Packaging-line builders need a compact robot arm that lifts filled boxes and bags from a conveyor and stacks them on a pallet. They buy it from a component supplier, bolt it into their own cells and add a gripper and a control cabinet. It is a floor-mounted, four-axis palletizing arm.

Boxes must stay level throughout the stroke; nobody needs to tilt them. The gripper needs compressed air. The arm must be easy to disconnect from its cabinet, and must still know its position after storage and transport. Cells are dusty and are wiped down, and operators sometimes drive an arm into its end stops. That must not write off the arm.

The maker is a machine shop that assembles its own products. At this volume it can't pay for hardened-steel moulds or press dies, and one fitter with a hoist must be able to build an arm.

| Need | Target or limit |
|---|---|
| Volume | 400 a year |
| Payload, gripper included | 10 kg |
| Reach, turning axis to tool axis | 1400 mm |
| Tool-face height at 900 mm from the turning axis | floor to 900 mm |
| Swing about the base | at least 300° |
| Tool rotation | at least 180° each way |
| Speed: swing / arm joints / tool | 190 / 120 / 200 °/s |
| Repeatability | ±0.1 mm |
| Load at the tool in an emergency stop | 300 N down, 200 N sideways |
| Mass | at most 190 kg |
| Floor fixing | four M16 anchors on a 310 mm square |
| Tool fixing | twelve M6 on a 106 mm circle |
| Supply, through a separate cabinet | 220 V, 3.7 kVA |
| Protection | IP54 |
| Position kept without power | 12 months |

The designer's answer:

**Level boxes at 1.4 m**

1. **Rods level the wrist, not a fifth motor.** Two parallelograms in series tie the wrist to the turret. Arms and rods are all 585 mm and the levers match in pairs, so boxes stay level. A powered wrist joint would add a reducer and motor of about 6.4 kg at 1.12 m from the shoulder, or 70 Nm. Leaving out the 6 kg of crank and rods saves only 35 Nm. The shoulder would then hold 419 Nm, over the 412 Nm of its reducer.

2. **Links of 585 mm, with the shoulder 170 mm forward.** The wrist adds 130 mm. With 145° between the arms, reach is 170 + 2 × 585 × cos 17.5° + 130 = 1416 mm. With the shoulder on the turning axis, the links must supply another 154 mm to reach 1400. The wrist and payload would then add 31 Nm and the forearm with its motor about 9, which again passes 412 Nm.

3. **Shoulder 448 mm above the floor.** At 900 mm radius the tool face travels from 152 mm below the floor to 1017 mm above it.

4. **Lever angles keep the linkages open.** The rear levers reach 241 mm back and 82 up, the front ones 134 forward and 106 up. Over the working range neither parallelogram comes nearer than 28° to lying flat. An emergency stop, with payload and wrist at three times their weight, puts about 79 Nm on the wrist; over the smallest lever arm of 81 mm that is 1.0 kN in the top rod. A Ø16 rod buckles at about 19 kN over 585 mm.

**Torque at full stretch**

5. **Shoulder: 121:1 cycloidal reducer and 1.5 kW motor.** I estimate the masses as wrist 10.6 kg, upper arm 17, forearm with motor 12.6, and crank and rods 6.
   - Holding: (20.6 × 1.12 + 17 × 0.25 + 12.6 × 0.65 + 6 × 0.6) × 9.81 ≈ 384 Nm, against 412.
   - The motor gives 6 × 121 × 0.8 = 581 Nm, so the reducer is the limit.
   - Full speed in 0.3 s adds about 35 kg m² × 7 rad/s² = 245 Nm. The total of 629 compares with 1029 peak.
   - On these estimates no balancer is needed, but only 7% is left. That is why the arms, crank and tool flange are aluminium. A forearm casting of about 6 kg would gain 10 kg in iron, or some 75 Nm.

6. **Elbow motor on the elbow.** Driving the elbow from the turret would save about 42 Nm at the shoulder, but needs a third linkage that carries the full elbow torque. By the same estimates, the shoulder can bear the 42 Nm. The elbow holds about 140 Nm against 167, because the rods take the wrist's own moment.

7. **Waist: hollow reducer with its motor alongside.** A 28:72 gear pair and 32.54:1 give 83.7:1, with 401 Nm rated and 1204 peak. About 70 kg m² brought to 190°/s in 0.3 s needs 770 Nm. The hollow centre lets the harness rise on the axis.

8. **Tool axis: the elbow's reducer size, at 81:1.** It gives 82 Nm, enough to bring 10 kg at 0.8 m from the axis to full speed in 0.3 s. I accept its weight because its bearings carry the tool and the case is common with the elbow.

The reducers' main bearings also serve as the joint bearings.

**Castings that hold the axes true**

9. **Sand castings for the large pieces.** Die casting needs tools that 400 a year won't pay for. Welded boxes would need jigs and stress relief before machining. Base and turret are ductile iron, since their weight doesn't load the shoulder. The arms are hollow A356-T6 with 7 to 8 mm walls.

10. **Preloaded taper bearings at the wrist pivot and crank hub.** Each pair has its load centres 46 mm apart, and a picked shim sets the preload. The rod eyes hold sealed ball bearings. Each rod has a coarse and a fine thread, so one turn changes its length by 0.5 mm.

**Crashes**

11. **A soft pin stops the waist.** The Ø24 S355 pin stays elastic under peak drive torque: 1204 Nm / 0.183 m = 6.6 kN. In a full-speed crash it should bend 11 mm at 38 kN and absorb about 405 J, which is still to be tested. It is then pulled and replaced. Polyurethane buffers stop the shoulder at 9° and 126° and the forearm at +13° and −98°. Another stops the arms from closing beyond 36°. One more, on a lug cast behind the elbow, stops them from opening beyond 146°. With only the controller to hold it at 145°, a crash would close the conduit on the elbow's motor. A full-speed run-in of 23 J should press this buffer 8 mm, at 5.7 kN and 109 mm from the axis, and so open the arms to 150°. The conduit is 9 mm clear of the motor at 145° and nears it by about 1 mm a degree, which leaves some 3 mm. The shoulder's buffers take 185 J. A full-speed run-in brings about 180, and a drive still pushing at 1029 Nm would add 140 over 16 mm. At the elbow, a drive still pushing at 412 Nm would press the buffer about 15 mm and use up the conduit's 3 mm. To spare the arm, the cabinet must cut the torque on contact, or these buffers must grow.

**Cables through moving joints**

12. **The harness runs inside.** It makes a loose turn in the base, rises through a 42 mm tube with acetal guides, and crosses shoulder and elbow in conduits. In the elbow's 16.5 mm conduit the two motor leads run as unjacketed insulated cores, so the lines fill 81 of 214 mm², or 38%. The air line ends at a union on the forearm; the hose from there to the gripper isn't in the model yet.

13. **Two plug-in inlets and a battery at the base.** The cabinet's leads unplug there. A 5.4 Ah pack at 0.2 mA lasts 27,000 hours.

**Making**

- Ductile iron, sand-cast and milled: base, turret, anchor bracket, rod eyes. The turret needs seven cores and is the hardest casting.
- A356-T6, sand-cast and milled: both arms, wrist housing, bell crank, battery hood. Castings have 1.5° draft, and generally 3 mm of stock on machined faces.
- Turned: 42CrMo4 pivot pins, wrist pin and stub shaft; C45 rods, spacers, caps and cable tube; S355 stop pin; 7075 tool flange; 6061 hub cover and motor adapter; acetal guides.
- Hobbed and case-hardened: 16MnCr5 waist pinion.
- Milled 6061: side plate and gland plates.
- Laser-cut S235: lids, panel and floor plate; the turret cover is also bent.
- Die-cut: gaskets. Etched FR4: battery board.
- Bought: motors with brakes and encoders, reducers, bearings, seals, buffers, glands, conduits, inlets, battery and fasteners.

**Assembly and service**

1. Fit guide, tube and stop pin to the base.
2. On the bench, fit reducer, motor and anchor bracket to the turret.
3. Lower the turret; screw the reducer's carrier and the floor plate from below.
4. Add the shoulder drive, then hoist on the upper arm.
5. Build the forearm aside and fit it with the stub shaft. Six M10 screws clamp shaft, arm and reducer together.
6. Add wrist, crank and rods, with the rods set to length in a jig.
7. Draw in the harness, close the covers, grease, zero and run in.

Whether one fitter with a hoist manages this must be tried on the first arm. Removing the turret later means lifting the arm off its anchors. The anchor bracket comes off before the waist motor. Without it the rods no longer hold the wrist, which would swing down on the fitter's hands, so the tool flange or gripper must first rest on a firm support. Changing an arm lead means taking the conduits off their fittings.

**Check against the brief**

| Target | Verdict |
|---|---|
| 400 a year | Tooling met: no hardened moulds or press dies. Output not shown: the hours for about 8 arms a week must be worked out |
| 10 kg | To be tested: on estimated masses, without cables and grease, the shoulder holds 384 of 412 Nm and the elbow 140 of 167 |
| 1400 mm reach | Met: 1416 |
| Floor to 900 mm height | Met: −152 to 1017 |
| 300° swing | Met: 340° |
| Tool ±180° | Met: ±360°, limited by the controller only |
| Speeds | To be tested. The motors turn at 2650, 2420, 2420 and 2700 rpm. The 1.5 kW motors are rated near 2400, so the waist runs 11% above that |
| ±0.1 mm | To be tested |
| Emergency stop | To be tested. With the arm's own mass braked as hard as the payload, the shoulder needs about 1000 of 1029 Nm, the elbow 400 of 412 and the waist 990 of 1204. The reducer bearings' tilting load is open too, and must be calculated |
| 190 kg | Met: 170 |
| Floor and tool fixings | Met: four Ø18 holes on a 310 mm square, twelve M6 on a 106 mm circle |
| 220 V, 3.7 kVA | To be tested: the motors total 4.15 kW, but don't all peak together |
| IP54 | To be tested |
| 12 months' memory | Met by calculation: about 3 years |

The weakest points are the shoulder's small reserve and the elbow's open end. There a crash, even with the torque cut, leaves the conduit only some 3 mm from the motor, and that is an estimate. Before release, the buffer behind the elbow must have stood a crash at full speed without the conduit being pinched; otherwise it must be stiffer. The links must be weighed with cables and grease: above 412 Nm, the shoulder needs a larger reducer.

design.py (build123d, millimetres) builds the pieces and their assembly, and ends with product, the parts list, where each made piece names the folder of its shop programs. Its other words: bodies: what moves as one, the first standing still; joins: how the copies of a body hold; joints: a tree, each at 0 in the pose drawn; loops: pins that close a linkage; couples: gears, screws, belts and cables; cables: drawn only; order: each copy with the way it comes from, and how far; show: about six seconds of the product at work; stands: false if it is held, hung or bolted down; mounted: what a wall, door or bench holds; carries: the load of its use; yearly: how many are made in a year; spec: the ratings, loads, sizes and flows of such a product; drives: what moves each axis; tools: tool points with their payload; unit: two parts of one bought reducer or screw. Part 1 of 5:

FILE: design.py
"""Four-axis palletizing arm, 10 kg, 1400 mm: two parallelograms keep the flange level."""

import functools
import math
from collections import namedtuple
from dataclasses import dataclass

from build123d import *


# ---------------------------------------------------------------- axes
# The links lie in the side frame: X forward, Y up, Z across, away from the motors.
SHOULDER = (170, 448)  # forward of the waist axis, above the floor
LINK = 585  # upper arm, forearm and both rods, pivot to pivot
WRIST_REACH = 130  # wrist pivot to flange axis
# Both parallelograms are exact, so that the flange stays level everywhere: each pair of levers has its mean size and angle
REAR_LEVER = (-241, 82)  # shoulder to anchor pin, and elbow to the crank's rear pin
FRONT_LEVER = (134, 106)  # elbow to the crank's front pin, and wrist pivot to the lever's pin
UPPER_ANGLE, FORE_ANGLE = 115, 1.5
SHOULDER_LIMITS = (10, 125)  # upper arm above the horizontal
FORE_LIMITS = (-95, 10)  # forearm above the horizontal
ELBOW_LIMITS = (40, 145)  # between upper arm and forearm

IRON, ALLOY, WROUGHT, NITRILE, FOAM = "ductile iron", "aluminium A356", "aluminium 6061-T6", "rubber NBR", "foam"
STEEL, TOUGH, GEAR_STEEL, SHEET = "steel C45", "alloy steel 42CrMo4", "case-hardening steel 16MnCr5", "mild steel S235"
HARD_ALLOY, SOFT_STEEL, ACETAL = "aluminium 7075-T6", "structural steel S355", "acetal (POM)"
STOCK, DRAFT = 3, 1.5  # on machined faces of castings; degrees
COARSE = {3: 0.5, 4: 0.7, 5: 0.8, 6: 1, 8: 1.25, 10: 1.5, 12: 1.75, 16: 2}
CLEAR = {3: 3.4, 4: 4.5, 5: 5.5, 6: 6.6, 8: 9, 10: 11, 12: 13.5}
CAP_HEAD = {3: 5.5, 4: 7, 5: 8.5, 6: 10, 8: 13, 10: 16, 12: 18}
SOCKET = {3: 2.5, 4: 3, 5: 4, 6: 5, 8: 6, 10: 8, 12: 10}
SUNK_HEAD = 2.24  # ISO 10642, times the thread
POINT = math.tan(math.radians(20))  # of a 140 degree drill, times its radius
LARGEST_DRILL = 25  # the hole for a larger tap is milled, with a flat floor
UP = (Align.CENTER, Align.CENTER, Align.MIN)
DOWN = (Align.CENTER, Align.CENTER, Align.MAX)
WAYS = {"+X": (1, 0, 0), "-X": (-1, 0, 0), "+Y": (0, 1, 0), "-Y": (0, -1, 0), "+Z": (0, 0, 1), "-Z": (0, 0, -1)}


def polar(r, angle, about=(0, 0)):
    return about[0] + r * math.cos(math.radians(angle)), about[1] + r * math.sin(math.radians(angle))


def circle_of(d, count, start=0, about=(0, 0)):
    return [polar(d / 2, start + 360 * k / count, about) for k in range(count)]


def grid_of(w, h, about=(0, 0), turn=0):
    return [polar(b * h / 2, turn + 90, polar(a * w / 2, turn, about)) for a, b in ((1, 1), (-1, 1), (-1, -1), (1, -1))]


def belt(wheels, less=0):
    """The outline of a belt laid anticlockwise round wheels (x, y, r); a negative r presses it in. less: so much smaller all round."""
    wheels = [(Vector(x, y), r - less) for x, y, r in wheels]
    runs = []
    for (a, ra), (b, rb) in zip(wheels, wheels[1:] + wheels[:1]):
        way = (b - a).normalized().rotate(Axis.Z, math.degrees(math.asin((ra - rb) / (b - a).length)))
        out = Vector(way.Y, -way.X)
        runs.append((a + out * ra, b + out * rb, way))
    edges = []
    for (_, end, way), (start, far, _) in zip(runs[-1:] + runs[:-1], runs):
        if (end - start).length > 1e-6:
            edges.append(Edge.make_tangent_arc(end, way, start))
        edges.append(Edge.make_line(start, far))
    return Face(Wire(edges))


def outline(*corners):
    """A polygon of corners (x, y) or (x, y, radius)."""
    points = [Vector(*c[:2]) for c in corners]
    if sum(a.cross(b).Z for a, b in zip(points, points[1:] + points[:1])) < 0:
        points, corners = points[::-1], corners[::-1]
    wheels = []
    for before, p, after, c in zip(points[-1:] + points[:-1], points, points[1:] + points[:1], corners):
        a, b, r = (before - p).normalized(), (after - p).normalized(), c[2] if len(c) > 2 else 0
        centre = p + (a + b).normalized() * (r / math.sin(math.radians(a.get_angle(b)) / 2)) if r else p
        wheels.append((centre.X, centre.Y, math.copysign(r, b.cross(a).Z)))
    return belt(wheels)


def turned(*corners, mode=Mode.ADD):
    """Revolves corners (radius, z) about Z."""
    return revolve(Plane.XZ * outline(*corners), Axis.Z, mode=mode)


def drafted(face, start, end, mode=Mode.ADD):
    """Draws a face from z = start to z = end, narrowing by the draft."""
    return extrude(Pos(0, 0, start) * (face if end > start else -face), abs(end - start), taper=DRAFT, mode=mode)


def across(y):
    return Plane.XZ.offset(-y)


def sideways(face, start, *ends, mode=Mode.ADD):
    """Draws a face of (x, z) from y = start to each end, narrowing by the draft."""
    return [extrude(across(start) * (face if end < start else -face), abs(end - start), taper=DRAFT, mode=mode) for end in ends]


def ridged_drum(low_r, low, top_r, top, radius):
    """A drum for a mould that parts at y = 0: from there its top falls by the draft to both sides."""
    with BuildPart() as drum:
        with Locations(Pos(0, 0, low) * Rot(0, 0, 90)):
            Cone(low_r, top_r, top - low + 5, align=UP)
        split(bisect_by=Plane((0, 0, top), z_dir=(0, *polar(1, 90 + DRAFT))), keep=Keep.BOTTOM)
        fillet(drum.faces().sort_by(Axis.Z)[-1].edges(), radius)
        split(bisect_by=Plane.XZ)
        mirror(about=Plane.XZ)
    return drum.part


def disc(d, at=(0, 0)):
    return Face(Wire.make_circle(d / 2, Plane(at)))


def panel(w, h, r, at=(0, 0), turn=0):
    return outline(*[(*p, r) for p in grid_of(w, h, at, turn)])


def between(xs, ys, r):
    """A rounded rectangle between two limits each way."""
    return panel(xs[1] - xs[0], ys[1] - ys[0], r, (sum(xs) / 2, sum(ys) / 2))


def rim(part, axis, end):
    """The outer edges of the part's last flat face along an axis."""
    return part.faces().filter_by(axis).sort_by(axis)[end].outer_wire().edges()


@dataclass(frozen=True)
class Cut:
    """Like features, machined from one way into the face that lies at level on that axis; spots are given on the other two axes.
    kind: drill, tap, ream, sink (countersink), spot (flat-bottomed), seat (bored), groove, ring (a round face) or flat (a face or pocket)."""

    kind: str
    way: str
    level: float
    spots: list
    d: float = 0
    depth: float = 0
    pitch: float = 0  # of a fine thread
    through: float = 0  # depth of the drill, where a tapped or reamed hole runs on
    lead: float = 0  # lead-in chamfer
    inner: float = 0  # ring: left standing inside this diameter; groove: its width
    size: tuple = ()  # flat: length, width, corner radius
    turn: float = 0
    above: float = STOCK + 1  # metal over the level that the tool clears
    seats: tuple = ()  # of slanted holes, in place of way, level and spots: each comes in against its seat's z

    def point(self, u, v, level):
        return Vector({"X": (level, u, v), "Y": (u, level, v), "Z": (u, v, level)}[self.way[1]])

    def places(self, lift=0):
        if self.seats:
            return [seat * Pos(0, 0, lift) for seat in self.seats]
        way = Vector(WAYS[self.way])
        return [Plane(self.point(*s, self.level) + way * lift, self.point(*polar(1, self.turn), 0), way).location for s in self.spots]

    @property
    def step(self):
        return self.pitch or COARSE[self.d]

    @property
    def pilot(self):
        """Diameter and depth of the drill that goes before a tap or reamer."""
        if self.kind == "tap":
            return round(self.d - self.step + 0.01, 1), self.through or self.depth + 3 * self.step
        return self.d - 0.2, self.through or self.depth + 1

    def cutter(self):
        r, z, c = self.d / 2, -self.depth, self.lead
        if self.kind == "flat":
            return Solid.extrude(Pos(0, 0, z) * panel(*self.size), (0, 0, self.depth + self.above))
        mouth = [(0, self.above), (r + c, self.above)] + ([(r + c, 0), (r, -c)] if c else [])
        if self.kind in ("tap", "ream"):
            core, deep = self.pilot[0] / 2, -self.pilot[1]
            profile = mouth + [(r, z), (core, z), (core, deep), (0, deep - core * POINT * (2 * core <= LARGEST_DRILL))]
        elif self.kind == "drill":
            profile = mouth + [(r, z), (0, z - r * POINT)]
        elif self.kind == "sink":
            profile = mouth + [(r, z), (0, z - r)]
        elif self.kind == "groove":
            profile = [(0, z), (r, z), (r, z + self.inner), (0, z + self.inner)]
        elif self.kind == "ring":
            profile = [(self.inner / 2, self.above), (r, self.above), (r, 0), (self.inner / 2, 0)]
        else:
            profile = mouth + [(r, z), (0, z)]
        return Solid.revolve(Plane.XZ * outline(*profile), 360, Axis.Z)


def machine(cuts):
    add([place * cutter for cut in cuts.values() for cutter in [cut.cutter()] for place in cut.places()], mode=Mode.SUBTRACT)


def thread(d, start, end, male=False, pitch=0):
    return {"male": male, "d": d, "pitch": pitch or COARSE[d], "from": list(start), "to": list(end)}


def threads_of(cuts):
    return [thread(c.d, a.position, b.position, pitch=c.step) for c in cuts.values() if c.kind == "tap" for a, b in zip(c.places(), c.places(-c.depth))]


CENTRE = [(0, 0)]

# ---------------------------------------------------------------- bought drives
# Cycloidal reducers: z = 0 is the case flange's seat, the output lies toward +z
Reducer = namedtuple("Reducer", "flange_d flange_t pcd screw spigot spigot_l body_d body_l out_d out_l bore race ring pin pins discs "
                                "cranks crank_r gear_z bolt bolt_r bolt_turns screw_turns grams")
WAIST_REDUCER = Reducer(222, 22, 204, 10, 182, 16, 182, 47, 150, 52, 52, 142, 160, 5, 52, (9, 29), 3, 53, (-14, -4), 10, 60, (-22, 0, 22), range(40, 360, 40), (4650, 4500, 430, 680, 200))
SHOULDER_REDUCER = Reducer(190, 24, 175, 8, 160, 21, 160, 49, 135, 54, 36, 118, 136, 5, 40, (-2, 26), 2, 33, (42, 52), 12, 46, (-33, 0, 33), [11.25 + 22.5 * k for k in range(16)], (3500, 3350, 330, 690, 210))
ARM_REDUCER = Reducer(145, 20, 134, 6, 120, 20, 123, 42, 105, 47, 26, 88, 102, 3.5, 40, (-2, 22), 2, 25, (37, 45), 10, 34, (-33, 0, 33), [11.25 + 22.5 * k for k in range(16)], (1700, 1650, 200, 340, 125))
SHOULDER_RATIO, ELBOW_RATIO, FLANGE_RATIO, CENTRE_RATIO = 121, 121, 81, 32.54
REGISTER = 3  # depth of the seat that centres each output
BOLT_DEPTH = 21
OUTPUT_DOWEL = (6, 16)  # a diamond pin: it clocks each output to its link, and the seat alone centres it
DIAMOND_PLAY, DIAMOND_LAND, DIAMOND_FLANK, DIAMOND_NECK = 0.03, 1.5, 30, -1  # a diamond pin's head: off its diameter, width of a land, degrees, where it begins
DIAMOND_TIGHT = 0.02  # on the diameter of its pressed shank, p6
CENTRE_PINION = 62  # pitch diameter of the centre gear's small wheel
MODULE, PINION_TEETH, WHEEL_TEETH, BACKLASH = 2, 28, 72, 0.1

# Servo motors: z = 0 is the flange's face, the shaft points to +z
Motor = namedtuple("Motor", "frame pilot pilot_l pcd screw flange_t notch shaft shaft_l collar key tap front rear bore stack body_l tail tail_l cover length "
                            "sockets torque grams")
LARGE_MOTOR = Motor(130, 110, 5, 145, 8, 12, 42, 22, 57, 8, 6, 6, (25, 52, 15), (17, 40, 12), 112, 106, 146, 104, 166, 78, 204, ((91, 68), (54, 183)), 6.0, 9200)
ELBOW_MOTOR = Motor(80, 70, 3, 90, 6, 8, 26, 19, 35, 5, 6, 5, (22, 44, 12), (12, 28, 8), 68, 66, 100, 0, 104, 0, 133, ((42, 44), (42, 112)), 2.39, 2900)
FLANGE_MOTOR = Motor(60, 50, 3, 70, 5, 6, 19.5, 14, 30, 5, 5, 5, (17, 35, 10), (10, 26, 8), 51, 72, 108, 0, 112, 0, 140, ((32, 38), (32, 56)), 1.27, 1700)
KEY_RISE = 2.5  # of a key over its shaft
EFFICIENCY = 0.8


def case_spots(r, turn=0, about=(0, 0)):
    return [polar(r.pcd / 2, turn + a, about) for a in r.screw_turns]


def bolt_spots(r, about=(0, 0)):
    return [polar(r.bolt_r, 360 * k / r.cranks + a, about) for k in range(r.cranks) for a in r.bolt_turns]


def dowel_spot(r, about=(0, 0)):
    return polar((r.bore / 2 + r.bolt_r - r.bolt / 2) / 2, 0, about)


def crank_spots(r):
    return circle_of(2 * r.crank_r, r.cranks, 180 / r.cranks)


def motor_spots(m, about=(0, 0)):
    return circle_of(m.pcd, 4, 45, about)


# ---------------------------------------------------------------- fittings that several links share
PLUG_D, PLUG_PITCH, PLUG_L = 10, 1, 8  # grease plugs
Buffer = namedtuple("Buffer", "d length stud stud_l joules")  # polyurethane, 90 Shore A; joules at 40% stroke
ARM_BUFFER, SHOULDER_BUFFER = Buffer(30, 40, 8, 10, 90), Buffer(40, 40, 10, 12, 185)
OVERRUN, SHOULDER_OVERRUN = 3, 1  # degrees from the end of a range to its buffer
GUIDE_BORE, GUIDE_D, GUIDE_COLLAR, GUIDE_COLLAR_T, GUIDE_L = 38, 46, 52, 3, 17  # the bushes at both ends of the cable tube
PILOT_CORD, PILOT_STEP = 1.5, (2, 1.15)  # O-rings round the motors' pilots; width and depth of their steps, for 23% squeeze
GLAND_THREAD, GLAND_PITCH, GLAND_L, GLAND_BORE = 25, 1.5, 30, 19
PLATE_T, PLATE_SINK, PLATE_SCREW = 4, 2, 4
GLAND_PLATE, GLAND_SCREWS, GLAND_WINDOW = (62, 56, 5), (50, 44), 34
HUB_ELBOW_THREAD, HUB_ELBOW_THREAD_L = 32, 10  # of the elbows at both ends of the shoulder's conduit
TIP_PLATE, TIP_SCREWS, TIP_GLAND, TIP_SHIFT = (98, 54, 5), (58, 42), 32, -9  # gland and screws from the plate's middle
ZERO_PIN, ZERO_SCREW, ZERO_SPAN = 8, 5, 32  # holes for the zeroing gauge
LEVER_T, PIN_D, PIN_SCREW = 20, 17, 6  # the four rod pivots
CAP_D, CAP_T = 34, 5
ROD_BEARING = (17, 35, 10)  # 6003-2RS
TAPER = (30, 55, 17)  # 32006
BEARING_SPACER, PIVOT_SEAL = (30.05, 36, 19), (36, 56, 8)
SHIM = (TAPER[0], BEARING_SPACER[1], 0.5)  # picked at assembly, it sets the preload of a pair of taper bearings; it is no wider than the spacer, and so clears their cages
TAPER_GAP = BEARING_SPACER[2] + SHIM[2]  # each pair stands back to back on a shoulder of this width, with its load centres 46 apart
TAPER_SHOULDER, TIGHT = 48, 0.04  # TIGHT: off the bore that takes a pressed outer ring, P7
REAR_ROD_Z, TOP_ROD_Z = 125, 72  # the rods' planes
EYE_D, EYE_W, EYE_GAP, EYE_LIP, EYE_REACH = 52, 28, 1, 3, 80
EYE_MID = EYE_GAP + EYE_W / 2  # from a lever's face to its rod


def grease_ports(way, level, spots, through, above=STOCK + 1):
    return Cut("tap", way, level, spots, PLUG_D, PLUG_L + 2, PLUG_PITCH, through, above=above)


def buffer_seat(foot, turn, start, z):
    """At z on a cast face that is drawn up from start, where it passes through foot and looks toward turn."""
    return Pos(*foot, start) * Rot(0, 0, turn) * Rot(0, 90 - DRAFT, 0) * Pos((start - z) / math.cos(math.radians(DRAFT)), 0)


def buffer_studs(buffer, *seats):
    return Cut("tap", "slant", 0, [], buffer.stud, buffer.stud_l + 2.5, above=1, seats=seats)


def oring_step(way, level, at, pilot):
    return Cut("seat", way, level, [at], pilot + 2 * PILOT_STEP[0], PILOT_STEP[1], above=1)


def output_dowel(way, level, r, about=(0, 0)):
    return Cut("ream", way, level, [dowel_spot(r, about)], OUTPUT_DOWEL[0], OUTPUT_DOWEL[1] / 2, lead=0.3)


def plate_pocket(way, face, at, size, turn=0):
    return Cut("flat", way, face, [at], depth=PLATE_SINK, size=(size[0] + 1, size[1] + 1, size[2] + 0.5), turn=turn, above=1)


def plate_screws(way, level, spots):
    return Cut("tap", way, level, spots, PLATE_SCREW, 7.5, above=1)


def pin_bore(way, level, at, length, past=1):
    return Cut("ream", way, level, [at], PIN_D, length + past, through=length + past + 0.6, lead=0.5)


# ---------------------------------------------------------------- base
BASE_H, BASE_R, BASE_TOP_R, BASE_WALL, BASE_PARTING = 134, 163, 157, 10, 4
FOOT_TIP, FOOT_W, FOOT_ROOT_W, FOOT_T, FOOT_RIB, FOOT_RIB_H = 249, 74, 98, 27, 9, 52
ANCHOR_SQUARE, ANCHOR_HOLE = 310, 18  # four M16 floor anchors
DECK_LOW, DECK_TOP, DECK_BOSS, CARRIER_Z = 84, 95, 166, 96
CARRIER_SCREW_Z = 81
TUBE_D, TUBE_BORE, TUBE_FLANGE, TUBE_FLANGE_T, TUBE_TOP = 50, 42, 60, 3, 210
BOX_END, BOX_W, BOX_LOW, BOX_TOP, BOX_WALL, PANEL_STOCK = 297, 200, 121, 130, 8, 5
BOX_WINDOW, BOX_MID = (150, 76, 8), 62
PANEL_GASKET, GASKET_T, GASKET_SQUEEZE = (162, 88, 10), 1.5, 0.3  # it lies in a pocket, and the panel bears on metal
HOOD_X, HOOD_L, HOOD_W, HOOD_SEAT, HOOD_TOP = 200, 95, 150, 131, 155
HOOD_AT = (HOOD_X + HOOD_L / 2, 0)
HOOD_POSTS = circle_of(128, 2, 90, HOOD_AT)
# The waist's stop is a soft pin that is changed after a crash. It stays elastic under the drive's peak torque, and takes the 405 J of a run-in at full speed and reach by bending 11 mm at 38 kN.
# It stands 6.8 outside the corners of the turret's side pad, and ends under the heads of that pad's screws
WAIST_STOP, STOP_PIN_D, STOP_PIN_SUNK, STOP_PIN_TOP = (183, 0), 24, 40, 158
RIM_LIP_R, RIM_LIP_Z, LABYRINTH = 151, 141, 2  # the lip stands up inside the turret's skirt, with this gap
TRAY_DRAIN, TRAY_DRAIN_D = -30, 8
FLOOR_PLATE_D, FLOOR_PLATE_T, FLOOR_PLATE_Z, FLOOR_SCREW_R = 314, 2, 4, 146
FLOOR_SCREWS = circle_of(2 * FLOOR_SCREW_R, 4, 45)
WAIST_ZERO_Z = 116  # the zeroing gauge is pinned here, and its plunger goes into the turret's lip
DRAIN_AT, DRAIN_Z = polar(WAIST_REDUCER.crank_r, 60), 86  # under a crankshaft, and from there out through the wall
BOARD_AT, BOARD_SIZE, BOARD_SCREWS, BOARD_LIFT = (246, -28), (80, 60), (70, 50), 6
BATTERY_AT, BATTERY_SCREWS, BATTERY_HOLE = (BOARD_AT[0], 42), 68, (BOARD_AT[0], 18)
PANEL_SCREWS = [(y, BOX_MID + z) for y in (-87, 0, 87) for z in (-49.5, 49.5)]

BASE_CUTS = {
    "sole": Cut("ring", "-Z", 0, CENTRE, 2 * BASE_R + 20, inner=2 * (BASE_R - BASE_WALL) - 10),
    "soles of the feet": Cut("spot", "-Z", 0, circle_of(2 * 198, 4, 45), 136),
    "anchor holes": Cut("drill", "-Z", 0, grid_of(ANCHOR_SQUARE, ANCHOR_SQUARE), ANCHOR_HOLE, FOOT_T + 2),
    "floor seat": Cut("ring", "-Z", FLOOR_PLATE_Z + FLOOR_PLATE_T, CENTRE, FLOOR_PLATE_D + 2, inner=FLOOR_PLATE_D - 44, above=FLOOR_PLATE_Z + FLOOR_PLATE_T + 1),
    "floor screws": plate_screws("-Z", FLOOR_PLATE_Z + FLOOR_PLATE_T, FLOOR_SCREWS),
    "carrier screw seats": Cut("spot", "-Z", CARRIER_SCREW_Z, bolt_spots(WAIST_REDUCER), 18),
    "carrier screws": Cut("drill", "-Z", CARRIER_SCREW_Z, bolt_spots(WAIST_REDUCER), CLEAR[10], 23),
    "lip": Cut("ring", "+Z", RIM_LIP_Z, CENTRE, 2 * BASE_TOP_R + 6, inner=2 * (BASE_TOP_R - BASE_WALL) - 10),
    "rim": Cut("ring", "+Z", BASE_H, CENTRE, 2 * RIM_LIP_R + 24, inner=2 * RIM_LIP_R, above=RIM_LIP_Z - BASE_H + 1),
    "deck": Cut("spot", "+Z", CARRIER_Z + REGISTER, CENTRE, DECK_BOSS + 10),
    "carrier seat": Cut("seat", "+Z", CARRIER_Z + REGISTER, CENTRE, WAIST_REDUCER.out_d, REGISTER, lead=0.5),
    "carrier dowel": output_dowel("+Z", CARRIER_Z, WAIST_REDUCER),
    "tube seat": Cut("seat", "+Z", CARRIER_Z, CENTRE, TUBE_FLANGE, TUBE_FLANGE_T, lead=0.5),
    "guide collar seat": Cut("seat", "+Z", CARRIER_Z - TUBE_FLANGE_T, CENTRE, GUIDE_COLLAR + 0.4, GUIDE_COLLAR_T + 0.2),
    "guide bore": Cut("seat", "+Z", CARRIER_Z - TUBE_FLANGE_T - GUIDE_COLLAR_T - 0.2, CENTRE, GUIDE_D, GUIDE_L - GUIDE_COLLAR_T, lead=0.5),
    "drain way": Cut("drill", "+Z", CARRIER_Z, [DRAIN_AT], 8, CARRIER_Z - DRAIN_Z, above=1),
    "anchor seats": Cut("spot", "+Z", FOOT_T - 2, grid_of(ANCHOR_SQUARE, ANCHOR_SQUARE), 36, above=3),
    "stop pin seat": Cut("seat", "+Z", BOX_LOW, [WAIST_STOP], STOP_PIN_D, STOP_PIN_SUNK, lead=1, above=1),
    "hood seat": Cut("flat", "+Z", HOOD_SEAT, [((HOOD_X + BOX_END) / 2 + 6, 0)], size=(BOX_END - HOOD_X + 17, HOOD_W + 24, 11)),
    "hood posts": Cut("tap", "+Z", HOOD_SEAT, HOOD_POSTS, 4, 9.5),
    "board posts": Cut("tap", "+Z", HOOD_SEAT, grid_of(*BOARD_SCREWS, BOARD_AT), 3, 7.5),
    "battery screws": Cut("tap", "+Z", HOOD_SEAT, circle_of(BATTERY_SCREWS, 2, 0, BATTERY_AT), 3, 7),
    "battery lead": Cut("drill", "+Z", HOOD_SEAT, [BATTERY_HOLE], 12, 16),
    "panel face": Cut("flat", "+X", BOX_END, [(0, 68)], size=(BOX_W + 10, 150, 11), above=PANEL_STOCK + 1),
    "gasket pocket": Cut("flat", "+X", BOX_END, [(0, BOX_MID)], depth=GASKET_T - GASKET_SQUEEZE, size=(PANEL_GASKET[0] + 2, PANEL_GASKET[1] + 2, PANEL_GASKET[2] + 1), above=1),
    "panel screws": Cut("tap", "+X", BOX_END, PANEL_SCREWS, 5, 10),
    "drain": grease_ports("+Y", BASE_TOP_R - 1, [(DRAIN_AT[0], DRAIN_Z)], BASE_TOP_R - DRAIN_AT[1] + 8),
    "tray drain": Cut("drill", "+Y", BASE_TOP_R, [(TRAY_DRAIN, DECK_TOP + TRAY_DRAIN_D / 2 + 0.5)], TRAY_DRAIN_D, BASE_WALL + 12, above=1),
    "zero pins": Cut("ream", "+Y", BASE_TOP_R, circle_of(ZERO_SPAN, 2, 0, (0, WAIST_ZERO_Z)), ZERO_PIN, 6, through=6.5, above=1),
}


@functools.cache
def base_skin():
    half, wide, root = FOOT_W / 2, FOOT_ROOT_W / 2, BASE_R - 20
    side = [(root - 6, wide + 30), (root + 11, wide - 2, 14), (FOOT_TIP - 31, half, 3), (FOOT_TIP, 7, 3)]  # it blends into the drum
    foot = outline(*[(x, -y, *r) for x, y, *r in side], *side[::-1])
    with BuildPart() as one_foot:
        drafted(foot, BASE_PARTING, FOOT_RIB_H + 6)
        drafted(foot, BASE_PARTING, -STOCK)
        extrude(Plane.XZ * outline((root - 10, FOOT_RIB_H + 5), (root - 5, FOOT_RIB_H + 5), (FOOT_TIP - 39, FOOT_T), (FOOT_TIP + 5, FOOT_T), (FOOT_TIP + 5, 70), (root - 10, 70)), FOOT_ROOT_W, both=True, mode=Mode.SUBTRACT)
        loft([Plane.YZ.offset(x) * outline((2 - w, FOOT_T, 4), (w - 2, FOOT_T, 4), (w + 1, 70), (-w - 1, 70)) for x, w in ((root - 1, wide - FOOT_RIB), (FOOT_TIP - 35, half - FOOT_RIB))], mode=Mode.SUBTRACT)
    with BuildPart() as box:
        drafted(panel(BOX_END - 112, BOX_W + 2, 9, ((BOX_END + 110) / 2, 0)), BASE_PARTING, BOX_TOP + 5)
        extrude(Plane.XZ * outline((100, 0), (310, 0), (310, BOX_TOP), (238, BOX_TOP, 30), (208, BOX_LOW, 30), (100, BOX_LOW)), BOX_W, both=True, mode=Mode.INTERSECT)
        fillet(box.edges().filter_by(lambda e: min(v.Z for v in e.vertices()) > BOX_LOW - 1 and abs(e.tangent_at().Y) < 0.99), 6)
    with BuildPart() as skin:
        turned((0, -STOCK), (BASE_R - 0.5, -STOCK), (BASE_R, BASE_PARTING), (BASE_TOP_R - 0.3, RIM_LIP_Z + STOCK), (0, RIM_LIP_Z + STOCK))
        add(box.part)
        fillet(skin.edges(Select.NEW).filter_by(lambda e: e.center().Z > BASE_PARTING + 1), 4)
        with PolarLocations(0, 4, 45):
            add(one_foot.part)
        datum = panel(24, 38, 3, (-BASE_R + 6, 0))
        drafted(datum, BASE_PARTING, 19)
        drafted(datum, BASE_PARTING, -STOCK)
        drafted(panel(40, BOX_W - 12, 2, (BOX_END + PANEL_STOCK - 20, 0)), BASE_PARTING, BOX_TOP - 1.5)
        drafted(panel(BOX_END - HOOD_X, HOOD_W + 4, 4, ((BOX_END + HOOD_X) / 2 - 1, 0)), BOX_LOW - 2, HOOD_SEAT + STOCK)
        inner, boss, top = BASE_TOP_R - BASE_WALL, DECK_BOSS / 2, CARRIER_Z + REGISTER + STOCK
        turned((0, top), (boss, top), (boss + 2, DECK_TOP, 3), (inner - 1, DECK_TOP, 6), (inner + 0.3, RIM_LIP_Z + 10), (0, RIM_LIP_Z + 10), mode=Mode.SUBTRACT)
    return skin.part


@functools.cache
def base_room():
    """The hollow under the deck and the connector box behind it"""
    inner, boss, low = BASE_R - BASE_WALL, DECK_BOSS / 2 - 8, CARRIER_SCREW_Z - STOCK
    with BuildPart() as box:
        with Locations((BOX_END - 20, 0, BASE_PARTING + BOX_WALL)):
            Box(BOX_END - 120, BOX_W - 2 * BOX_WALL - 4, BOX_LOW - BASE_PARTING - 2 * BOX_WALL + 2, align=(Align.MAX, Align.CENTER, Align.MIN))
        fillet(box.edges(), 6)
        Cone(BASE_R + 1, BASE_TOP_R + 1, BASE_H, align=UP, mode=Mode.SUBTRACT)
        drafted(panel(56, 48, 20, (WAIST_STOP[0] - 8, 0)), BOX_LOW, BOX_LOW - STOP_PIN_SUNK - 6, mode=Mode.SUBTRACT)
    with BuildPart() as room:
        turned((0, -10), (inner + 0.5, -10), (inner - 3.5, DECK_LOW, 6), (boss + 6, DECK_LOW, 4), (boss, low), (GUIDE_D / 2 - STOCK, low, 2), (GUIDE_D / 2 - STOCK, CARRIER_Z + 12), (0, CARRIER_Z + 12))
        for turn in range(45, 360, 90):
            extrude(Pos(0, 0, FLOOR_PLATE_Z + FLOOR_PLATE_T - STOCK) * panel(26, 16, 7, polar(FLOOR_SCREW_R + 5, turn), turn), 45, mode=Mode.SUBTRACT)
            extrude(Rot(0, 0, turn) * (Plane.XZ * outline((boss - 2, DECK_LOW + 2), (boss - 2, low + 1), (inner + 2, 35), (inner + 2, DECK_LOW + 2))), 4, both=True, mode=Mode.SUBTRACT)
        extrude(Plane.XZ.offset(-inner - 2) * panel(20, 20, 7, (DRAIN_AT[0], DRAIN_Z)), inner - DRAIN_AT[1] + 18, mode=Mode.SUBTRACT)
        add(box.part)
        extrude(Plane.YZ.offset(inner - 25) * panel(110, 56, 10, (0, 46)), 50)
        extrude(Plane.YZ.offset(BOX_END - 30) * panel(*BOX_WINDOW, (0, BOX_MID)), 45)
    return room.part


def make_base():
    with BuildPart() as base:
        add(base_skin())
        add(base_room(), mode=Mode.SUBTRACT)
        machine(BASE_CUTS)
    return base.part


# ---------------------------------------------------------------- hood over the battery and its board
HOOD_WALL, HOOD_STOCK, HOOD_POST_L = 4, 2, 20
FOAM_T, FOAM_SQUEEZE = 5, 1.6  # the two posts stop the hood at this squeeze
HOOD_RIM = HOOD_SEAT + FOAM_T - FOAM_SQUEEZE
HOOD_PARTING = HOOD_RIM - HOOD_STOCK
HOOD_INSIDE = (HOOD_L - 2 * HOOD_WALL, HOOD_W - 2 * HOOD_WALL, 3)
HOOD_GASKET, HOOD_WINDOW = (HOOD_L + 2, HOOD_W + 2, 4), (HOOD_INSIDE[0] - 2, HOOD_INSIDE[1] - 2, 3)
HOOD_CUTS = {
    "rim": Cut("flat", "-Z", HOOD_RIM, [HOOD_AT], size=(HOOD_W + 4, HOOD_L + 4, 2), turn=90, above=HOOD_STOCK + 0.5),
    "post seats": Cut("spot", "-Z", HOOD_SEAT + HOOD_POST_L, HOOD_POSTS, 10),
    "screws": Cut("drill", "-Z", HOOD_SEAT + HOOD_POST_L, HOOD_POSTS, CLEAR[4], HOOD_WALL + HOOD_STOCK + 1),
    "top": Cut("flat", "+Z", HOOD_TOP, [HOOD_AT], size=(HOOD_W + 4, HOOD_L + 4, 2), turn=90, above=HOOD_STOCK + 0.5),
}


def hood_skin():
    with BuildPart() as skin:
        drafted(panel(HOOD_L, HOOD_W, 4, HOOD_AT), HOOD_PARTING, HOOD_TOP + HOOD_STOCK)
    return skin.part


def hood_room():
    with BuildPart() as room:
        drafted(panel(*HOOD_INSIDE, HOOD_AT), HOOD_PARTING, HOOD_TOP - 3)
        fillet(rim(room, Axis.Z, -1), 2)
        for spot in HOOD_POSTS:
            drafted(disc(18, spot), HOOD_TOP, HOOD_SEAT + HOOD_POST_L - HOOD_STOCK, mode=Mode.SUBTRACT)
    return room.part


def make_battery_hood():
    with BuildPart() as hood:
        add(hood_skin())
        add(hood_room(), mode=Mode.SUBTRACT)
        machine(HOOD_CUTS)
    return hood.part


# ---------------------------------------------------------------- turret
# It is moulded on its side and parts at y = 0; its sizes are those at the parting
SKIRT_Z, LIP_R, LIP_Z, DRUM_R, DRUM_TOP, TURRET_WALL = 136, 162, (150, 169), 152, 243, 7
LIP_BACK_R, LIP_BACK_Z, LIP_LAND = 150.5, (162, 171), 144  # the lip is cored out from behind, and the ribs end above it; two flats leave it whole at the stop lug and the zeroing hole, and a boss behind the side pad's holes
WAIST_SEAT = CARRIER_Z + WAIST_REDUCER.out_l
WHEEL_Z, WHEEL_W, WHEEL_ROOM = 171, 16, 156
CENTRE_BEARING, CENTRE_BEARING_Z, TUBE_SEAL = (60, 78, 10), 190, (50, 72, 8)
CENTRE_TIGHT, CENTRE_FLOAT = 0.01, 0.4  # off the bore for the thin outer ring of the 6812, K7; the centre gear's end float between its two bearings
CENTRE_FLOOR = CENTRE_BEARING_Z + CENTRE_FLOAT + CENTRE_BEARING[2]  # of that bore
WAIST_MOTOR_TURN, WAIST_MOTOR_Z, WELL_Z, WELL_FLOOR, MOTOR_PAD, FILLER_Z, PINION_WELL = 75, 252, 220, 202, 134, 240, 66
WAIST_MOTOR = polar(MODULE * (PINION_TEETH + WHEEL_TEETH) / 2, WAIST_MOTOR_TURN)
PAD_END, PAD_LOW = WAIST_MOTOR[1] + 1.5 + MOTOR_PAD / 2, 225
HUB = (-SHOULDER[0], SHOULDER[1])  # the shoulder axis, as x and z
RING_R, RECESS_R, CHEEK_SEAT, MOTOR_SEAT = 98, 88, 19, -25
CHEEK_BACK, CHEEK_FRONT, CHEEK_SLANT, CHEEK_LOW, CHEEK_REAR, CHEEK_SILL, CHEEK_WEB = 16, -47, 12, 212, -27, 352, -187
ZERO_BLOCK_Y, ZERO_BLOCK_Z = -8, 564
LUG_R, LUG_W, LUG_LOW = 189, 24, 145  # it meets the stop pin 2 degrees past each end of the waist's range
# The upper arm's ear runs into a buffer at each end; their middles lie STOP_SPREAD from the ear's. At full speed and reach, with the rotor and the fall, it brings 180 J,
# which take 16 mm and 23 kN
EAR_TURN, STOP_R, STOP_SPREAD = 117, 117, 20
STOP_TOP = 65  # both posts are faced with the reducer's seat; they and their buffers lie 5 under the upper arm's side
STOP_Y = STOP_TOP - SHOULDER_BUFFER.d / 2
STOP_SIDES = [(SHOULDER_LIMITS[0] - SHOULDER_OVERRUN + EAR_TURN - STOP_SPREAD, 90), (SHOULDER_LIMITS[1] + SHOULDER_OVERRUN + EAR_TURN + STOP_SPREAD, -90)]  # where each buffer lies, and which way it looks
STOP_FEET = [polar(-SHOULDER_BUFFER.length / 2, turn + way, polar(STOP_R, turn)) for turn, way in STOP_SIDES]
STOP_POSTS = [polar(-18, turn + way, foot) for foot, (turn, way) in zip(STOP_FEET, STOP_SIDES)]  # their middles
ON_HUB = Plane((HUB[0], 0, HUB[1]), (-1, 0, 0), (0, 1, 0)).location  # the side frame, on the shoulder axis
SHOULDER_STOPS = [ON_HUB * buffer_seat(foot, turn + way, 0, STOP_Y) for foot, (turn, way) in zip(STOP_FEET, STOP_SIDES)]
BAY_Y, BAY_END, BAY_LOW, BAY_TOP, BAY_ROOF = (-61.5, 26.5), 217, 177, 288, 11
BAY_CORE_Y = -33  # the bay's core box parts here
BAY_HATCH, BAY_WINDOW = (151, sum(BAY_Y) / 2), (90, 50, 8)
COVER_GASKET, COVER_FOAM, COVER_POCKET = (BAY_WINDOW[0] + 12, BAY_WINDOW[1] + 12, BAY_WINDOW[2] + 3), 3, 2
COVER_SCREWS = [(BAY_HATCH[0] + x, BAY_HATCH[1] + y) for x in (-47, 0, 47) for y in (-38, 38)]
ENTRY_AT, ENTRY_WINDOW, ENTRY_SCREWS = (40, -39), (50, 30, 5), (70, 32)  # the motors' cables leave through a frame with the hole pattern of size 6 B
FENCE_Y, FENCE_T, FENCE_HOLES = -76, 8, [(54, 290), (33, 256)]  # takes a bracket for the tool's valves
SIDE_PAD_Y, SIDE_PAD_W, SIDE_PAD_Z, SIDE_PAD_HOLES = 1 - LIP_R, 66, (LIP_Z[0], 177), [(-16, 165), (16, 165)]  # it swings past the stop pin, and is milled with the waist's seat
SHOULDER_FILLER_Y = -11  # between motor and reducer: grease goes in here, through the discs and bearings, and out at the upper arm's hub
PLINTH_X, PLINTH_Y, PLINTH_ROOF = (110, 226), 126, 12
ANCHOR_Y = REAR_ROD_Z - EYE_MID - LEVER_T / 2
ANCHOR_SCREWS, ANCHOR_DOWELS, DOWEL_D = [(152, ANCHOR_Y), (202, ANCHOR_Y)], [(132, ANCHOR_Y), (177, ANCHOR_Y)], 8
DUCT_X, DUCT_END, DUCT_TOP = (-160, -92), 173, 292
DUCT_WINDOW, DUCT_OUTLET, DUCT_END_WALL = (sum(DUCT_X) / 2, 140), (-122, 270), 12  # the harness leaves through the end; it is fed in through the window on top
DUCT_FLOOR, DUCT_FOOT_FLOOR, DUCT_FOOT_Y = DRUM_TOP + 4, CHEEK_LOW + 12, (25, 60, 100)  # outside the drum the floor dips into the duct's foot: where it falls, levels and rises
LIFT_FRONT, LIFT_FRONT_Z, LIFT_REAR, LIFT_THREAD = (HUB[0] + 2, 32), 579, (167, 52), (10, 19)  # for two eye bolts DIN 580 M10, with the arm folded

TURRET_CUTS = {
    "skirt": Cut("ring", "-Z", SKIRT_Z, CENTRE, 2 * BASE_TOP_R + 8, inner=2 * (DRUM_R - TURRET_WALL) - 10),
    "labyrinth": Cut("ring", "-Z", RIM_LIP_Z + LABYRINTH, CENTRE, 2 * (RIM_LIP_R + LABYRINTH), inner=2 * (DRUM_R - TURRET_WALL) - 24, above=RIM_LIP_Z + LABYRINTH - SKIRT_Z + 1),
    "waist flange face": Cut("ring", "-Z", WAIST_SEAT, CENTRE, WAIST_REDUCER.flange_d + 12, inner=WAIST_REDUCER.spigot - 16),
    "waist spigot": Cut("seat", "-Z", WAIST_SEAT, CENTRE, WAIST_REDUCER.spigot, WAIST_REDUCER.spigot_l + 1, lead=1),
    "centre bearing seat": Cut("seat", "-Z", CENTRE_BEARING_Z, CENTRE, CENTRE_BEARING[1] - CENTRE_TIGHT, CENTRE_BEARING[2] + CENTRE_FLOAT, lead=0.5),
    "tube seal seat": Cut("seat", "-Z", CENTRE_FLOOR, CENTRE, TUBE_SEAL[1], TUBE_SEAL[2] + 0.5, lead=0.5),
    "tube relief": Cut("spot", "-Z", TUBE_TOP + 1 + GUIDE_COLLAR_T, CENTRE, TUBE_D + 4, above=TUBE_SEAL[2] + 1),
    "guide bore": Cut("seat", "-Z", TUBE_TOP + 1 + GUIDE_COLLAR_T, CENTRE, GUIDE_D, GUIDE_L - GUIDE_COLLAR_T + 1, lead=0.5),
    "waist case screws": Cut("tap", "-Z", WAIST_SEAT, case_spots(WAIST_REDUCER, WAIST_MOTOR_TURN), 10, 21),
    "side pad": Cut("flat", "-Z", SIDE_PAD_Z[1] + 1, [(0, SIDE_PAD_Y - 13)], size=(SIDE_PAD_W + 26, 26, 11), above=SIDE_PAD_Z[1] - SIDE_PAD_Z[0] + 2),
    "anchor screw seats": Cut("spot", "-Z", BAY_TOP - PLINTH_ROOF, ANCHOR_SCREWS, 20),
    "waist motor face": Cut("flat", "+Z", WAIST_MOTOR_Z, [(WAIST_MOTOR[0], WAIST_MOTOR[1] + 6.5)], size=(MOTOR_PAD + 10, 146, 11), above=8),
    "waist motor pilot": Cut("seat", "+Z", WAIST_MOTOR_Z, [WAIST_MOTOR], LARGE_MOTOR.pilot, LARGE_MOTOR.pilot_l + 1),
    "waist O-ring step": oring_step("+Z", WAIST_MOTOR_Z, WAIST_MOTOR, LARGE_MOTOR.pilot),
    "waist motor screws": Cut("tap", "+Z", WAIST_MOTOR_Z, motor_spots(LARGE_MOTOR, WAIST_MOTOR), 8, 15),
    "bay face": Cut("flat", "+Z", BAY_TOP, [(115, -17)], size=(244, 100, 11), above=7),
    "anchor face": Cut("flat", "+Z", BAY_TOP, [(sum(PLINTH_X) / 2, 76)], size=(130, 112, 11), above=7),
    "anchor screws": Cut("drill", "+Z", BAY_TOP, ANCHOR_SCREWS, CLEAR[12], PLINTH_ROOF + 2),
    "anchor dowels": Cut("ream", "+Z", BAY_TOP, ANCHOR_DOWELS, DOWEL_D, 10, lead=0.5),
    "gasket pocket": Cut("flat", "+Z", BAY_TOP, [BAY_HATCH], depth=COVER_POCKET, size=(COVER_GASKET[0] + 0.4, COVER_GASKET[1] + 0.4, COVER_GASKET[2]), above=1),
    "cover screws": plate_screws("+Z", BAY_TOP, COVER_SCREWS),
    "entry screws": plate_screws("+Z", BAY_TOP, grid_of(*ENTRY_SCREWS, ENTRY_AT)),
    "duct face": Cut("flat", "+Z", DUCT_TOP, [DUCT_WINDOW], size=(80, 84, 11), turn=90, above=7),
    "duct screws": plate_screws("+Z", DUCT_TOP, grid_of(*GLAND_SCREWS, DUCT_WINDOW, 90)),
    "front eye bolt": Cut("tap", "+Z", LIFT_FRONT_Z, [LIFT_FRONT], *LIFT_THREAD, above=1),
    "rear eye bolt": Cut("tap", "+Z", BAY_TOP, [LIFT_REAR], *LIFT_THREAD),
    "front eye seat": Cut("flat", "+Y", CHEEK_BACK + 1, [(LIFT_FRONT[0], LIFT_FRONT_Z + 12)], size=(66, 24, 11), above=STOP_TOP + STOCK - CHEEK_BACK),
    "buffer posts": Cut("spot", "+Y", STOP_TOP, [(HUB[0] - x, HUB[1] + z) for x, z in STOP_POSTS], 70),
    "duct end": Cut("spot", "+Y", DUCT_END, [DUCT_OUTLET], 84),
    "duct outlet": Cut("tap", "+Y", DUCT_END, [DUCT_OUTLET], HUB_ELBOW_THREAD, DUCT_END_WALL, GLAND_PITCH, DUCT_END_WALL + 4),
    "shoulder flange face": Cut("ring", "+Y", CHEEK_SEAT, [HUB], 2 * RING_R, inner=SHOULDER_REDUCER.spigot - 16),
    "shoulder spigot": Cut("seat", "+Y", CHEEK_SEAT, [HUB], SHOULDER_REDUCER.spigot, SHOULDER_REDUCER.spigot_l + 1, lead=1),
    "shoulder motor pilot": Cut("seat", "+Y", CHEEK_SEAT - SHOULDER_REDUCER.spigot_l - 1, [HUB], LARGE_MOTOR.pilot, 26),
    "shoulder case screws": Cut("tap", "+Y", CHEEK_SEAT, case_spots(SHOULDER_REDUCER, 0, HUB), 8, 18),
    "waist zero": Cut("ream", "+Y", LIP_R, [(0, sum(LIP_Z) / 2)], ZERO_PIN, 10, through=10.5, above=1),
    "waist filler": grease_ports("+Y", PAD_END, [(WAIST_MOTOR[0], FILLER_Z)], 40, 1),
    "shoulder motor face": Cut("ring", "-Y", MOTOR_SEAT, [HUB], 2 * RECESS_R - 6, inner=LARGE_MOTOR.pilot - 16),
    "shoulder O-ring step": oring_step("-Y", MOTOR_SEAT, HUB, LARGE_MOTOR.pilot),
    "shoulder motor screws": Cut("tap", "-Y", MOTOR_SEAT, motor_spots(LARGE_MOTOR, HUB), 8, 15),
    "zero pin": Cut("ream", "-Y", ZERO_BLOCK_Y, [(HUB[0], ZERO_BLOCK_Z)], ZERO_PIN, 12, above=1),
    "zero screws": Cut("tap", "-Y", ZERO_BLOCK_Y, circle_of(ZERO_SPAN, 2, 0, (HUB[0], ZERO_BLOCK_Z)), ZERO_SCREW, 10, above=1),
    "fence holes": Cut("tap", "-Y", FENCE_Y, FENCE_HOLES, 8, 11.7, through=13.7, above=1),
    "side pad holes": Cut("tap", "-Y", SIDE_PAD_Y, SIDE_PAD_HOLES, 6, 10, above=1),
    "shoulder filler": grease_ports("+X", HUB[0] + RING_R - 0.5, [(SHOULDER_FILLER_Y, HUB[1])], RING_R - LARGE_MOTOR.pilot / 2 + 2, 1),

    "buffer studs": buffer_studs(SHOULDER_BUFFER, *SHOULDER_STOPS),
}


def cheek_face(inward=0):
    """The slanted outer face of the cheek."""
    return Plane((HUB[0] - RING_R, CHEEK_FRONT, 0), z_dir=(*polar(1, 90 - CHEEK_SLANT), 0)).offset(inward)


@functools.cache
def turret_skin():
    x, z = HUB
    top, half = BAY_TOP + STOCK + 3, SHOULDER_BUFFER.d / 2
    with BuildPart() as cheek:
        sideways(belt([(CHEEK_REAR - 7, CHEEK_LOW + 7, 7), (CHEEK_REAR - 10, 353, 10), (-63, 376, -13), (x, z, RING_R), (-263, 385, -12), (-236, 358, 17), (-226, CHEEK_LOW + 7, 7)]), 0, -110, CHEEK_BACK)
        split(bisect_by=cheek_face())
        fillet(cheek.faces().sort_by(Axis.Y)[0].edges(), 3)
    with BuildPart() as stops:
        for foot, (turn, way) in zip(STOP_FEET, STOP_SIDES):
            heel = [(13, 135, 6), (25, 127, 4), (26, 98, 3)] if way > 0 else [(30, -140, 8), (38, -94, 3)]
            drafted(outline((*polar(1 - half, turn, foot), 3), (*polar(half - 2.5 if way > 0 else half + 2, turn, foot), 3), *heel), 0, STOP_TOP + STOCK)
        drafted(outline((-30, -80, 3), (-18, -146, 12), (42, -146, 8), (52, -72, 3)), 0, CHEEK_SEAT + STOCK)
    with BuildPart() as fence:
        sideways(outline((20, 205), (129, 205), (129, 283, 5), (113, 283, 3), (85, 308, 5), (20, 308, 5)), 0, FENCE_Y)
        extrude(across(FENCE_Y + FENCE_T) * between((0, 140), (top - 2, 320), 1), FENCE_Y, mode=Mode.SUBTRACT)
    with BuildPart() as duct:
        sideways(between(DUCT_X, (CHEEK_LOW, DUCT_TOP + STOCK + 4), 8), 0, DUCT_END + STOCK)
        extrude(Plane.YZ.offset(DUCT_X[0]) * outline((100, 212), (DUCT_END + 4, 200), (DUCT_END + 4, 250)), DUCT_X[1] - DUCT_X[0], mode=Mode.SUBTRACT)
    with BuildPart() as skin:
        add(ridged_drum(DRUM_R, LIP_Z[0], DRUM_R - 1.5, DRUM_TOP, 12))
        add(cheek.part)
        fillet(skin.edges(Select.NEW).filter_by(lambda e: e.center().Y < BAY_Y[0] and e.center().Z > CHEEK_LOW + 2), 14)
        turned((0, SKIRT_Z - STOCK), (BASE_TOP_R, SKIRT_Z - STOCK), (BASE_TOP_R + 0.5, LIP_Z[0], 2), (LIP_R, LIP_Z[0] + 3, 4), (LIP_R, LIP_Z[1] - 3, 6), (DRUM_R - 3, LIP_Z[1] + 2), (0, LIP_Z[1] + 2))
        add([ON_HUB * stops.part, fence.part, duct.part])
        sideways(between((CHEEK_REAR - 12, BAY_END), (BAY_LOW, top), 5), 0, *BAY_Y)
        sideways(between(PLINTH_X, (BAY_LOW, top), 7), 0, PLINTH_Y)
        sideways(between((WAIST_MOTOR[0] - MOTOR_PAD / 2 - 4, WAIST_MOTOR[0] + MOTOR_PAD / 2 + 4), (PAD_LOW, WAIST_MOTOR_Z + STOCK + 4), 7), 0, PAD_END)
        sideways(disc(2 * RING_R - 2, HUB), CHEEK_BACK - 1, CHEEK_SEAT + STOCK)
        sideways(outline((x - 44, z + 80), (x + 44, z + 80), (x + 27, z + 104, 12), (x + 26, ZERO_BLOCK_Z + 14, 5), (x + 19, ZERO_BLOCK_Z + 20, 6), (x - 14, ZERO_BLOCK_Z + 20, 6), (x - 26, ZERO_BLOCK_Z + 12, 5), (x - 27, z + 104, 12)),
                 0, ZERO_BLOCK_Y, CHEEK_BACK)
        sideways(between((-SIDE_PAD_W / 2, SIDE_PAD_W / 2), SIDE_PAD_Z, 4), -DRUM_R + 12, SIDE_PAD_Y - STOCK)
        sideways(between((-LUG_R, -DRUM_R + 6), (LUG_LOW, CHEEK_LOW + 8), 3), 0, -LUG_W / 2, LUG_W / 2)
        sideways(between((-160, -DRUM_R + 8), (LIP_Z[1] - 6, CHEEK_LOW + 8), 3), 0, -31)
        with BuildSketch(across(MOTOR_SEAT - STOCK)) as recess:
            add(belt([(x, z, RECESS_R), (-194, CHEEK_SILL + 6, 6), (-95, CHEEK_SILL + 6, 6)]))
        extrude(recess.sketch, 75, taper=-DRAFT, mode=Mode.SUBTRACT)
        sideways(disc(SHOULDER_REDUCER.spigot - 2 * STOCK, HUB), CHEEK_SEAT + STOCK, 0, mode=Mode.SUBTRACT)
        sideways(disc(LARGE_MOTOR.pilot - 2 * STOCK, HUB), MOTOR_SEAT - STOCK, 0, mode=Mode.SUBTRACT)
    return skin.part


@functools.cache
def turret_rooms():
    """The hollows, each of which is a core of its own."""
    wall, inner, roof = TURRET_WALL, DRUM_R - TURRET_WALL, DRUM_TOP - 10
    hub, neck, spigot, seat = WAIST_REDUCER.flange_d / 2 + 2, WHEEL_ROOM / 2 + 8, WAIST_REDUCER.spigot / 2 - STOCK, CENTRE_BEARING[1] / 2 - STOCK
    with BuildPart() as lip:
        turned((hub + 2, 120), (LIP_BACK_R + 0.8, 120), (LIP_BACK_R, LIP_BACK_Z[0], 4), (inner - 5, LIP_BACK_Z[1], 4), (hub + 2, LIP_Z[0]))
        drafted(between((-LIP_LAND, LIP_R), (-LIP_R, LIP_LAND), 0), 120, DRUM_TOP, mode=Mode.INTERSECT)
        drafted(between((SIDE_PAD_HOLES[0][0] - 6, SIDE_PAD_HOLES[1][0] + 6), (-LIP_R, 2 - inner), 0), SIDE_PAD_Z[1], 152, mode=Mode.SUBTRACT)
    with BuildPart() as skirt:
        turned((hub + 1, 120), (inner + 1, 120), (inner - 1, roof, 8), (51, roof, 6), (52, CENTRE_BEARING_Z + 10, 5), (neck, CENTRE_BEARING_Z + 10, 8), (neck + 0.5, 178, 5), (hub, 178, 5))
        for turn in (20, 135, 195, 234, 275, 315):
            drafted(panel(120, 11, 0, polar(100, turn), turn), DRUM_TOP, 152, mode=Mode.SUBTRACT)
        add(lip.part)
        drafted(belt([(*polar(50, WAIST_MOTOR_TURN), 30), (*WAIST_MOTOR, PINION_WELL / 2 + wall + 2.5)]), DRUM_TOP, 152, mode=Mode.SUBTRACT)
        drafted(panel(30, 36, 0, polar(inner, WAIST_MOTOR_TURN), WAIST_MOTOR_TURN), DRUM_TOP, 152, mode=Mode.SUBTRACT)
        drafted(between((-45, neck + 3), (BAY_Y[0] - 1, BAY_Y[1] + 1), 6), DRUM_TOP, WELL_FLOOR - wall, mode=Mode.SUBTRACT)
        drafted(panel(MOTOR_PAD, MOTOR_PAD, 12, WAIST_MOTOR), DRUM_TOP, PAD_LOW + 4, mode=Mode.SUBTRACT)
    with BuildPart() as gears:
        step = WAIST_SEAT + WAIST_REDUCER.spigot_l - 2
        turned((0, 120), (hub + 1, 120), (hub + 1, WAIST_SEAT - STOCK), (spigot, WAIST_SEAT - STOCK), (spigot - 0.5, step), (WHEEL_ROOM / 2 + 0.5, step), (WHEEL_ROOM / 2, CENTRE_BEARING_Z, 2), (seat - 3, CENTRE_BEARING_Z),
               (seat - 3.5, TUBE_TOP - 5), (GUIDE_D / 2 - STOCK, TUBE_TOP - 5), (GUIDE_D / 2 - STOCK - 0.5, WELL_Z + 3), (0, WELL_Z + 3))
    with BuildPart() as well:
        drafted(disc(PINION_WELL + 4, WAIST_MOTOR), WAIST_MOTOR_Z + 10, 160)
    with BuildPart() as chamber:
        sideways(between((CHEEK_WEB + wall / 2, CHEEK_REAR - wall - 2), (DRUM_TOP + 2, CHEEK_SILL - 12), 6), BAY_CORE_Y, -100, CHEEK_BACK - wall)
        split(bisect_by=cheek_face(wall))
    with BuildPart() as nook:  # here the bay follows the drum's curve, and its core box's parting steps out to the side wall
        sideways(between((DRUM_R - 20, DRUM_R + 20), (BAY_LOW + wall + 1, DRUM_TOP + 10), 6), BAY_CORE_Y, BAY_Y[0] + wall, 0)
        turned((0, BAY_LOW), (DRUM_R + 1, BAY_LOW), (DRUM_R, DRUM_TOP + 2, 16), (0, DRUM_TOP + 2), mode=Mode.SUBTRACT)
    with BuildPart() as bay:
        ceiling, front, rear = BAY_TOP - BAY_ROOF, CHEEK_REAR - 1, BAY_END - wall - 1
        sideways(outline((front, WELL_Z, 3), (46, WELL_Z, 4), (48, WELL_FLOOR, 6), (78, WELL_FLOOR, 6), (81, DRUM_TOP + 1, 6), (DRUM_R + 1, DRUM_TOP + 1, 12), (DRUM_R + 2, BAY_LOW + wall + 1, 6), (rear, BAY_LOW + wall + 1, 6),
                         (rear, ceiling, 4), (front, ceiling, 3)), BAY_CORE_Y, BAY_Y[0] + wall, BAY_Y[1] - wall)
        sideways(outline((front - 25, DRUM_TOP + 2, 3), (front - 8, DRUM_TOP + 2, 20), (front + 3, DRUM_TOP - 14, 3), (front + 10, ceiling, 3), (front - 25, ceiling, 3)), BAY_CORE_Y, BAY_Y[0] + wall + 2, 7)
        add([chamber.part, nook.part])
        for window, at in ((BAY_WINDOW, BAY_HATCH), (ENTRY_WINDOW, ENTRY_AT)):
            extrude(Pos(0, 0, ceiling - 5) * panel(*window, at), BAY_ROOF + 15)
    with BuildPart() as duct:
        start, end = CHEEK_BACK - wall - 2, DUCT_END - DUCT_END_WALL
        fall, level, rise = DUCT_FOOT_Y
        extrude(Plane.YZ.offset(DUCT_WINDOW[0]) * outline((start, DUCT_FLOOR), (fall, DUCT_FLOOR, 10), (level, DUCT_FOOT_FLOOR, 10), (rise, DUCT_FOOT_FLOOR, 10), (end, 253, 4), (end, DUCT_TOP - 12, 4), (start, DUCT_TOP - 12)),
                23, both=True, taper=DRAFT)
        turned((0, CHEEK_LOW), (DRUM_R, CHEEK_LOW), (DRUM_R - 1, DRUM_TOP, 17), (0, DRUM_TOP), mode=Mode.SUBTRACT)
        extrude(Pos(0, 0, DUCT_TOP - 20) * disc(GLAND_WINDOW, DUCT_WINDOW), 30)
    with BuildPart() as plinth:
        drafted(between((PLINTH_X[0] + wall + 1, PLINTH_X[1] - wall - 2), (BAY_Y[1], PLINTH_Y - wall + 1), 8), BAY_LOW - 5, BAY_TOP - PLINTH_ROOF - STOCK)
        turned((0, 140), (LIP_R + 1, 140), (LIP_R + 1, BAY_LOW - 2), (DRUM_R + 1, BAY_LOW - 1), (DRUM_R, DRUM_TOP, 12), (0, DRUM_TOP), mode=Mode.SUBTRACT)
        drafted(disc(24, LIFT_REAR), BAY_TOP, BAY_TOP - LIFT_THREAD[1] - 4, mode=Mode.SUBTRACT)
    with BuildPart() as pocket:
        extrude(Plane.YZ.offset(HUB[0] - RING_R) * outline((CHEEK_BACK - wall + 1, CHEEK_LOW + 7, 6), (CHEEK_BACK - wall + 1, 352, 8), (-44, 386, 4), (-70, 386, 4), (-70, CHEEK_LOW + 7, 4)),
                CHEEK_WEB - wall / 2 - HUB[0] + RING_R, taper=DRAFT)
        split(bisect_by=cheek_face(wall))
        sideways(disc(2 * RING_R + 4, HUB), 20, -70, mode=Mode.SUBTRACT)
        sideways(belt([(*HUB, RECESS_R + wall + 1), (-194, CHEEK_SILL + 6, 7 + wall)]), MOTOR_SEAT + 5, -70, mode=Mode.SUBTRACT)
    return {name: room.part for name, room in dict(skirt=skirt, gears=gears, well=well, bay=bay, duct=duct, plinth=plinth, pocket=pocket).items()}


def make_turret():
    with BuildPart() as turret:
        add(turret_skin())
        for room in turret_rooms().values():
            add(room, mode=Mode.SUBTRACT)
        machine(TURRET_CUTS)
    return turret.part


# ---------------------------------------------------------------- upper arm: X from the shoulder to the elbow, +Y its rear
UPPER_FACE, UPPER_PARTING, UPPER_CROWN, UPPER_FLOOR, UPPER_WALL, HEAD_R = 70, 75, 153, 90, 8, 68
UPPER_OUTLINE = [(0, 0, 85), (275, -748, -700), (LINK, 0, HEAD_R), (510, 665, -600), (180, -1109, 1200)]
UPPER_BACK = [(-95, 98), (25, 123, 30), (72, UPPER_CROWN, 30), (235, UPPER_CROWN, 600), (465, 134, 40), (545, 103, 40), (665, 101)]  # along, height
# Along, front, rear, and the heights at which the two bevels begin. The rear one leaves room for the rod until the shoulder's buffer is fully pressed
UPPER_EAVES = [(-100, -95, 95, 130, 122), (20, -85, 86, 127, 113), (130, -64, 90, 124, 106), (230, -50, 90, 123, 99), (330, -50, 82, 115, 91), (440, -58, 69, 107, 97), (560, -67, 68, 106, 106), (670, -70, 70, 112, 112)]
UPPER_GLAND, UPPER_GLAND_TURN, UPPER_HATCH = (421, 16), 270, (165, 16)
HATCH, HATCH_SCREWS, HATCH_WINDOW, HATCH_Z = (96, 54, 6), (82, 40), (62, 36, 12), 155  # it carries the elbow of the shoulder's conduit
HUB_POCKET, HEAD_POCKET, UPPER_HOLLOW = 148, 114, (88, 508)
HUB_LAND, HEAD_LAND = SHOULDER_REDUCER.body_d, ARM_REDUCER.body_d + 3  # faced with the seats, where the side runs 2 from the reducers' cases
EAR_R, EAR_Z, EAR_ROOT_W, EAR_ROOT_Z = (99, 135), 28, 76, 102  # it meets the shoulder's buffers
ZERO_PAD, ZERO_PAD_Z = (486, -10), 65
STUB_SPIGOT = 30
ELBOW_WAY, ELBOW_FILLER_Z = 40, 81.5  # the grease goes in at the head's rear and along a crankshaft
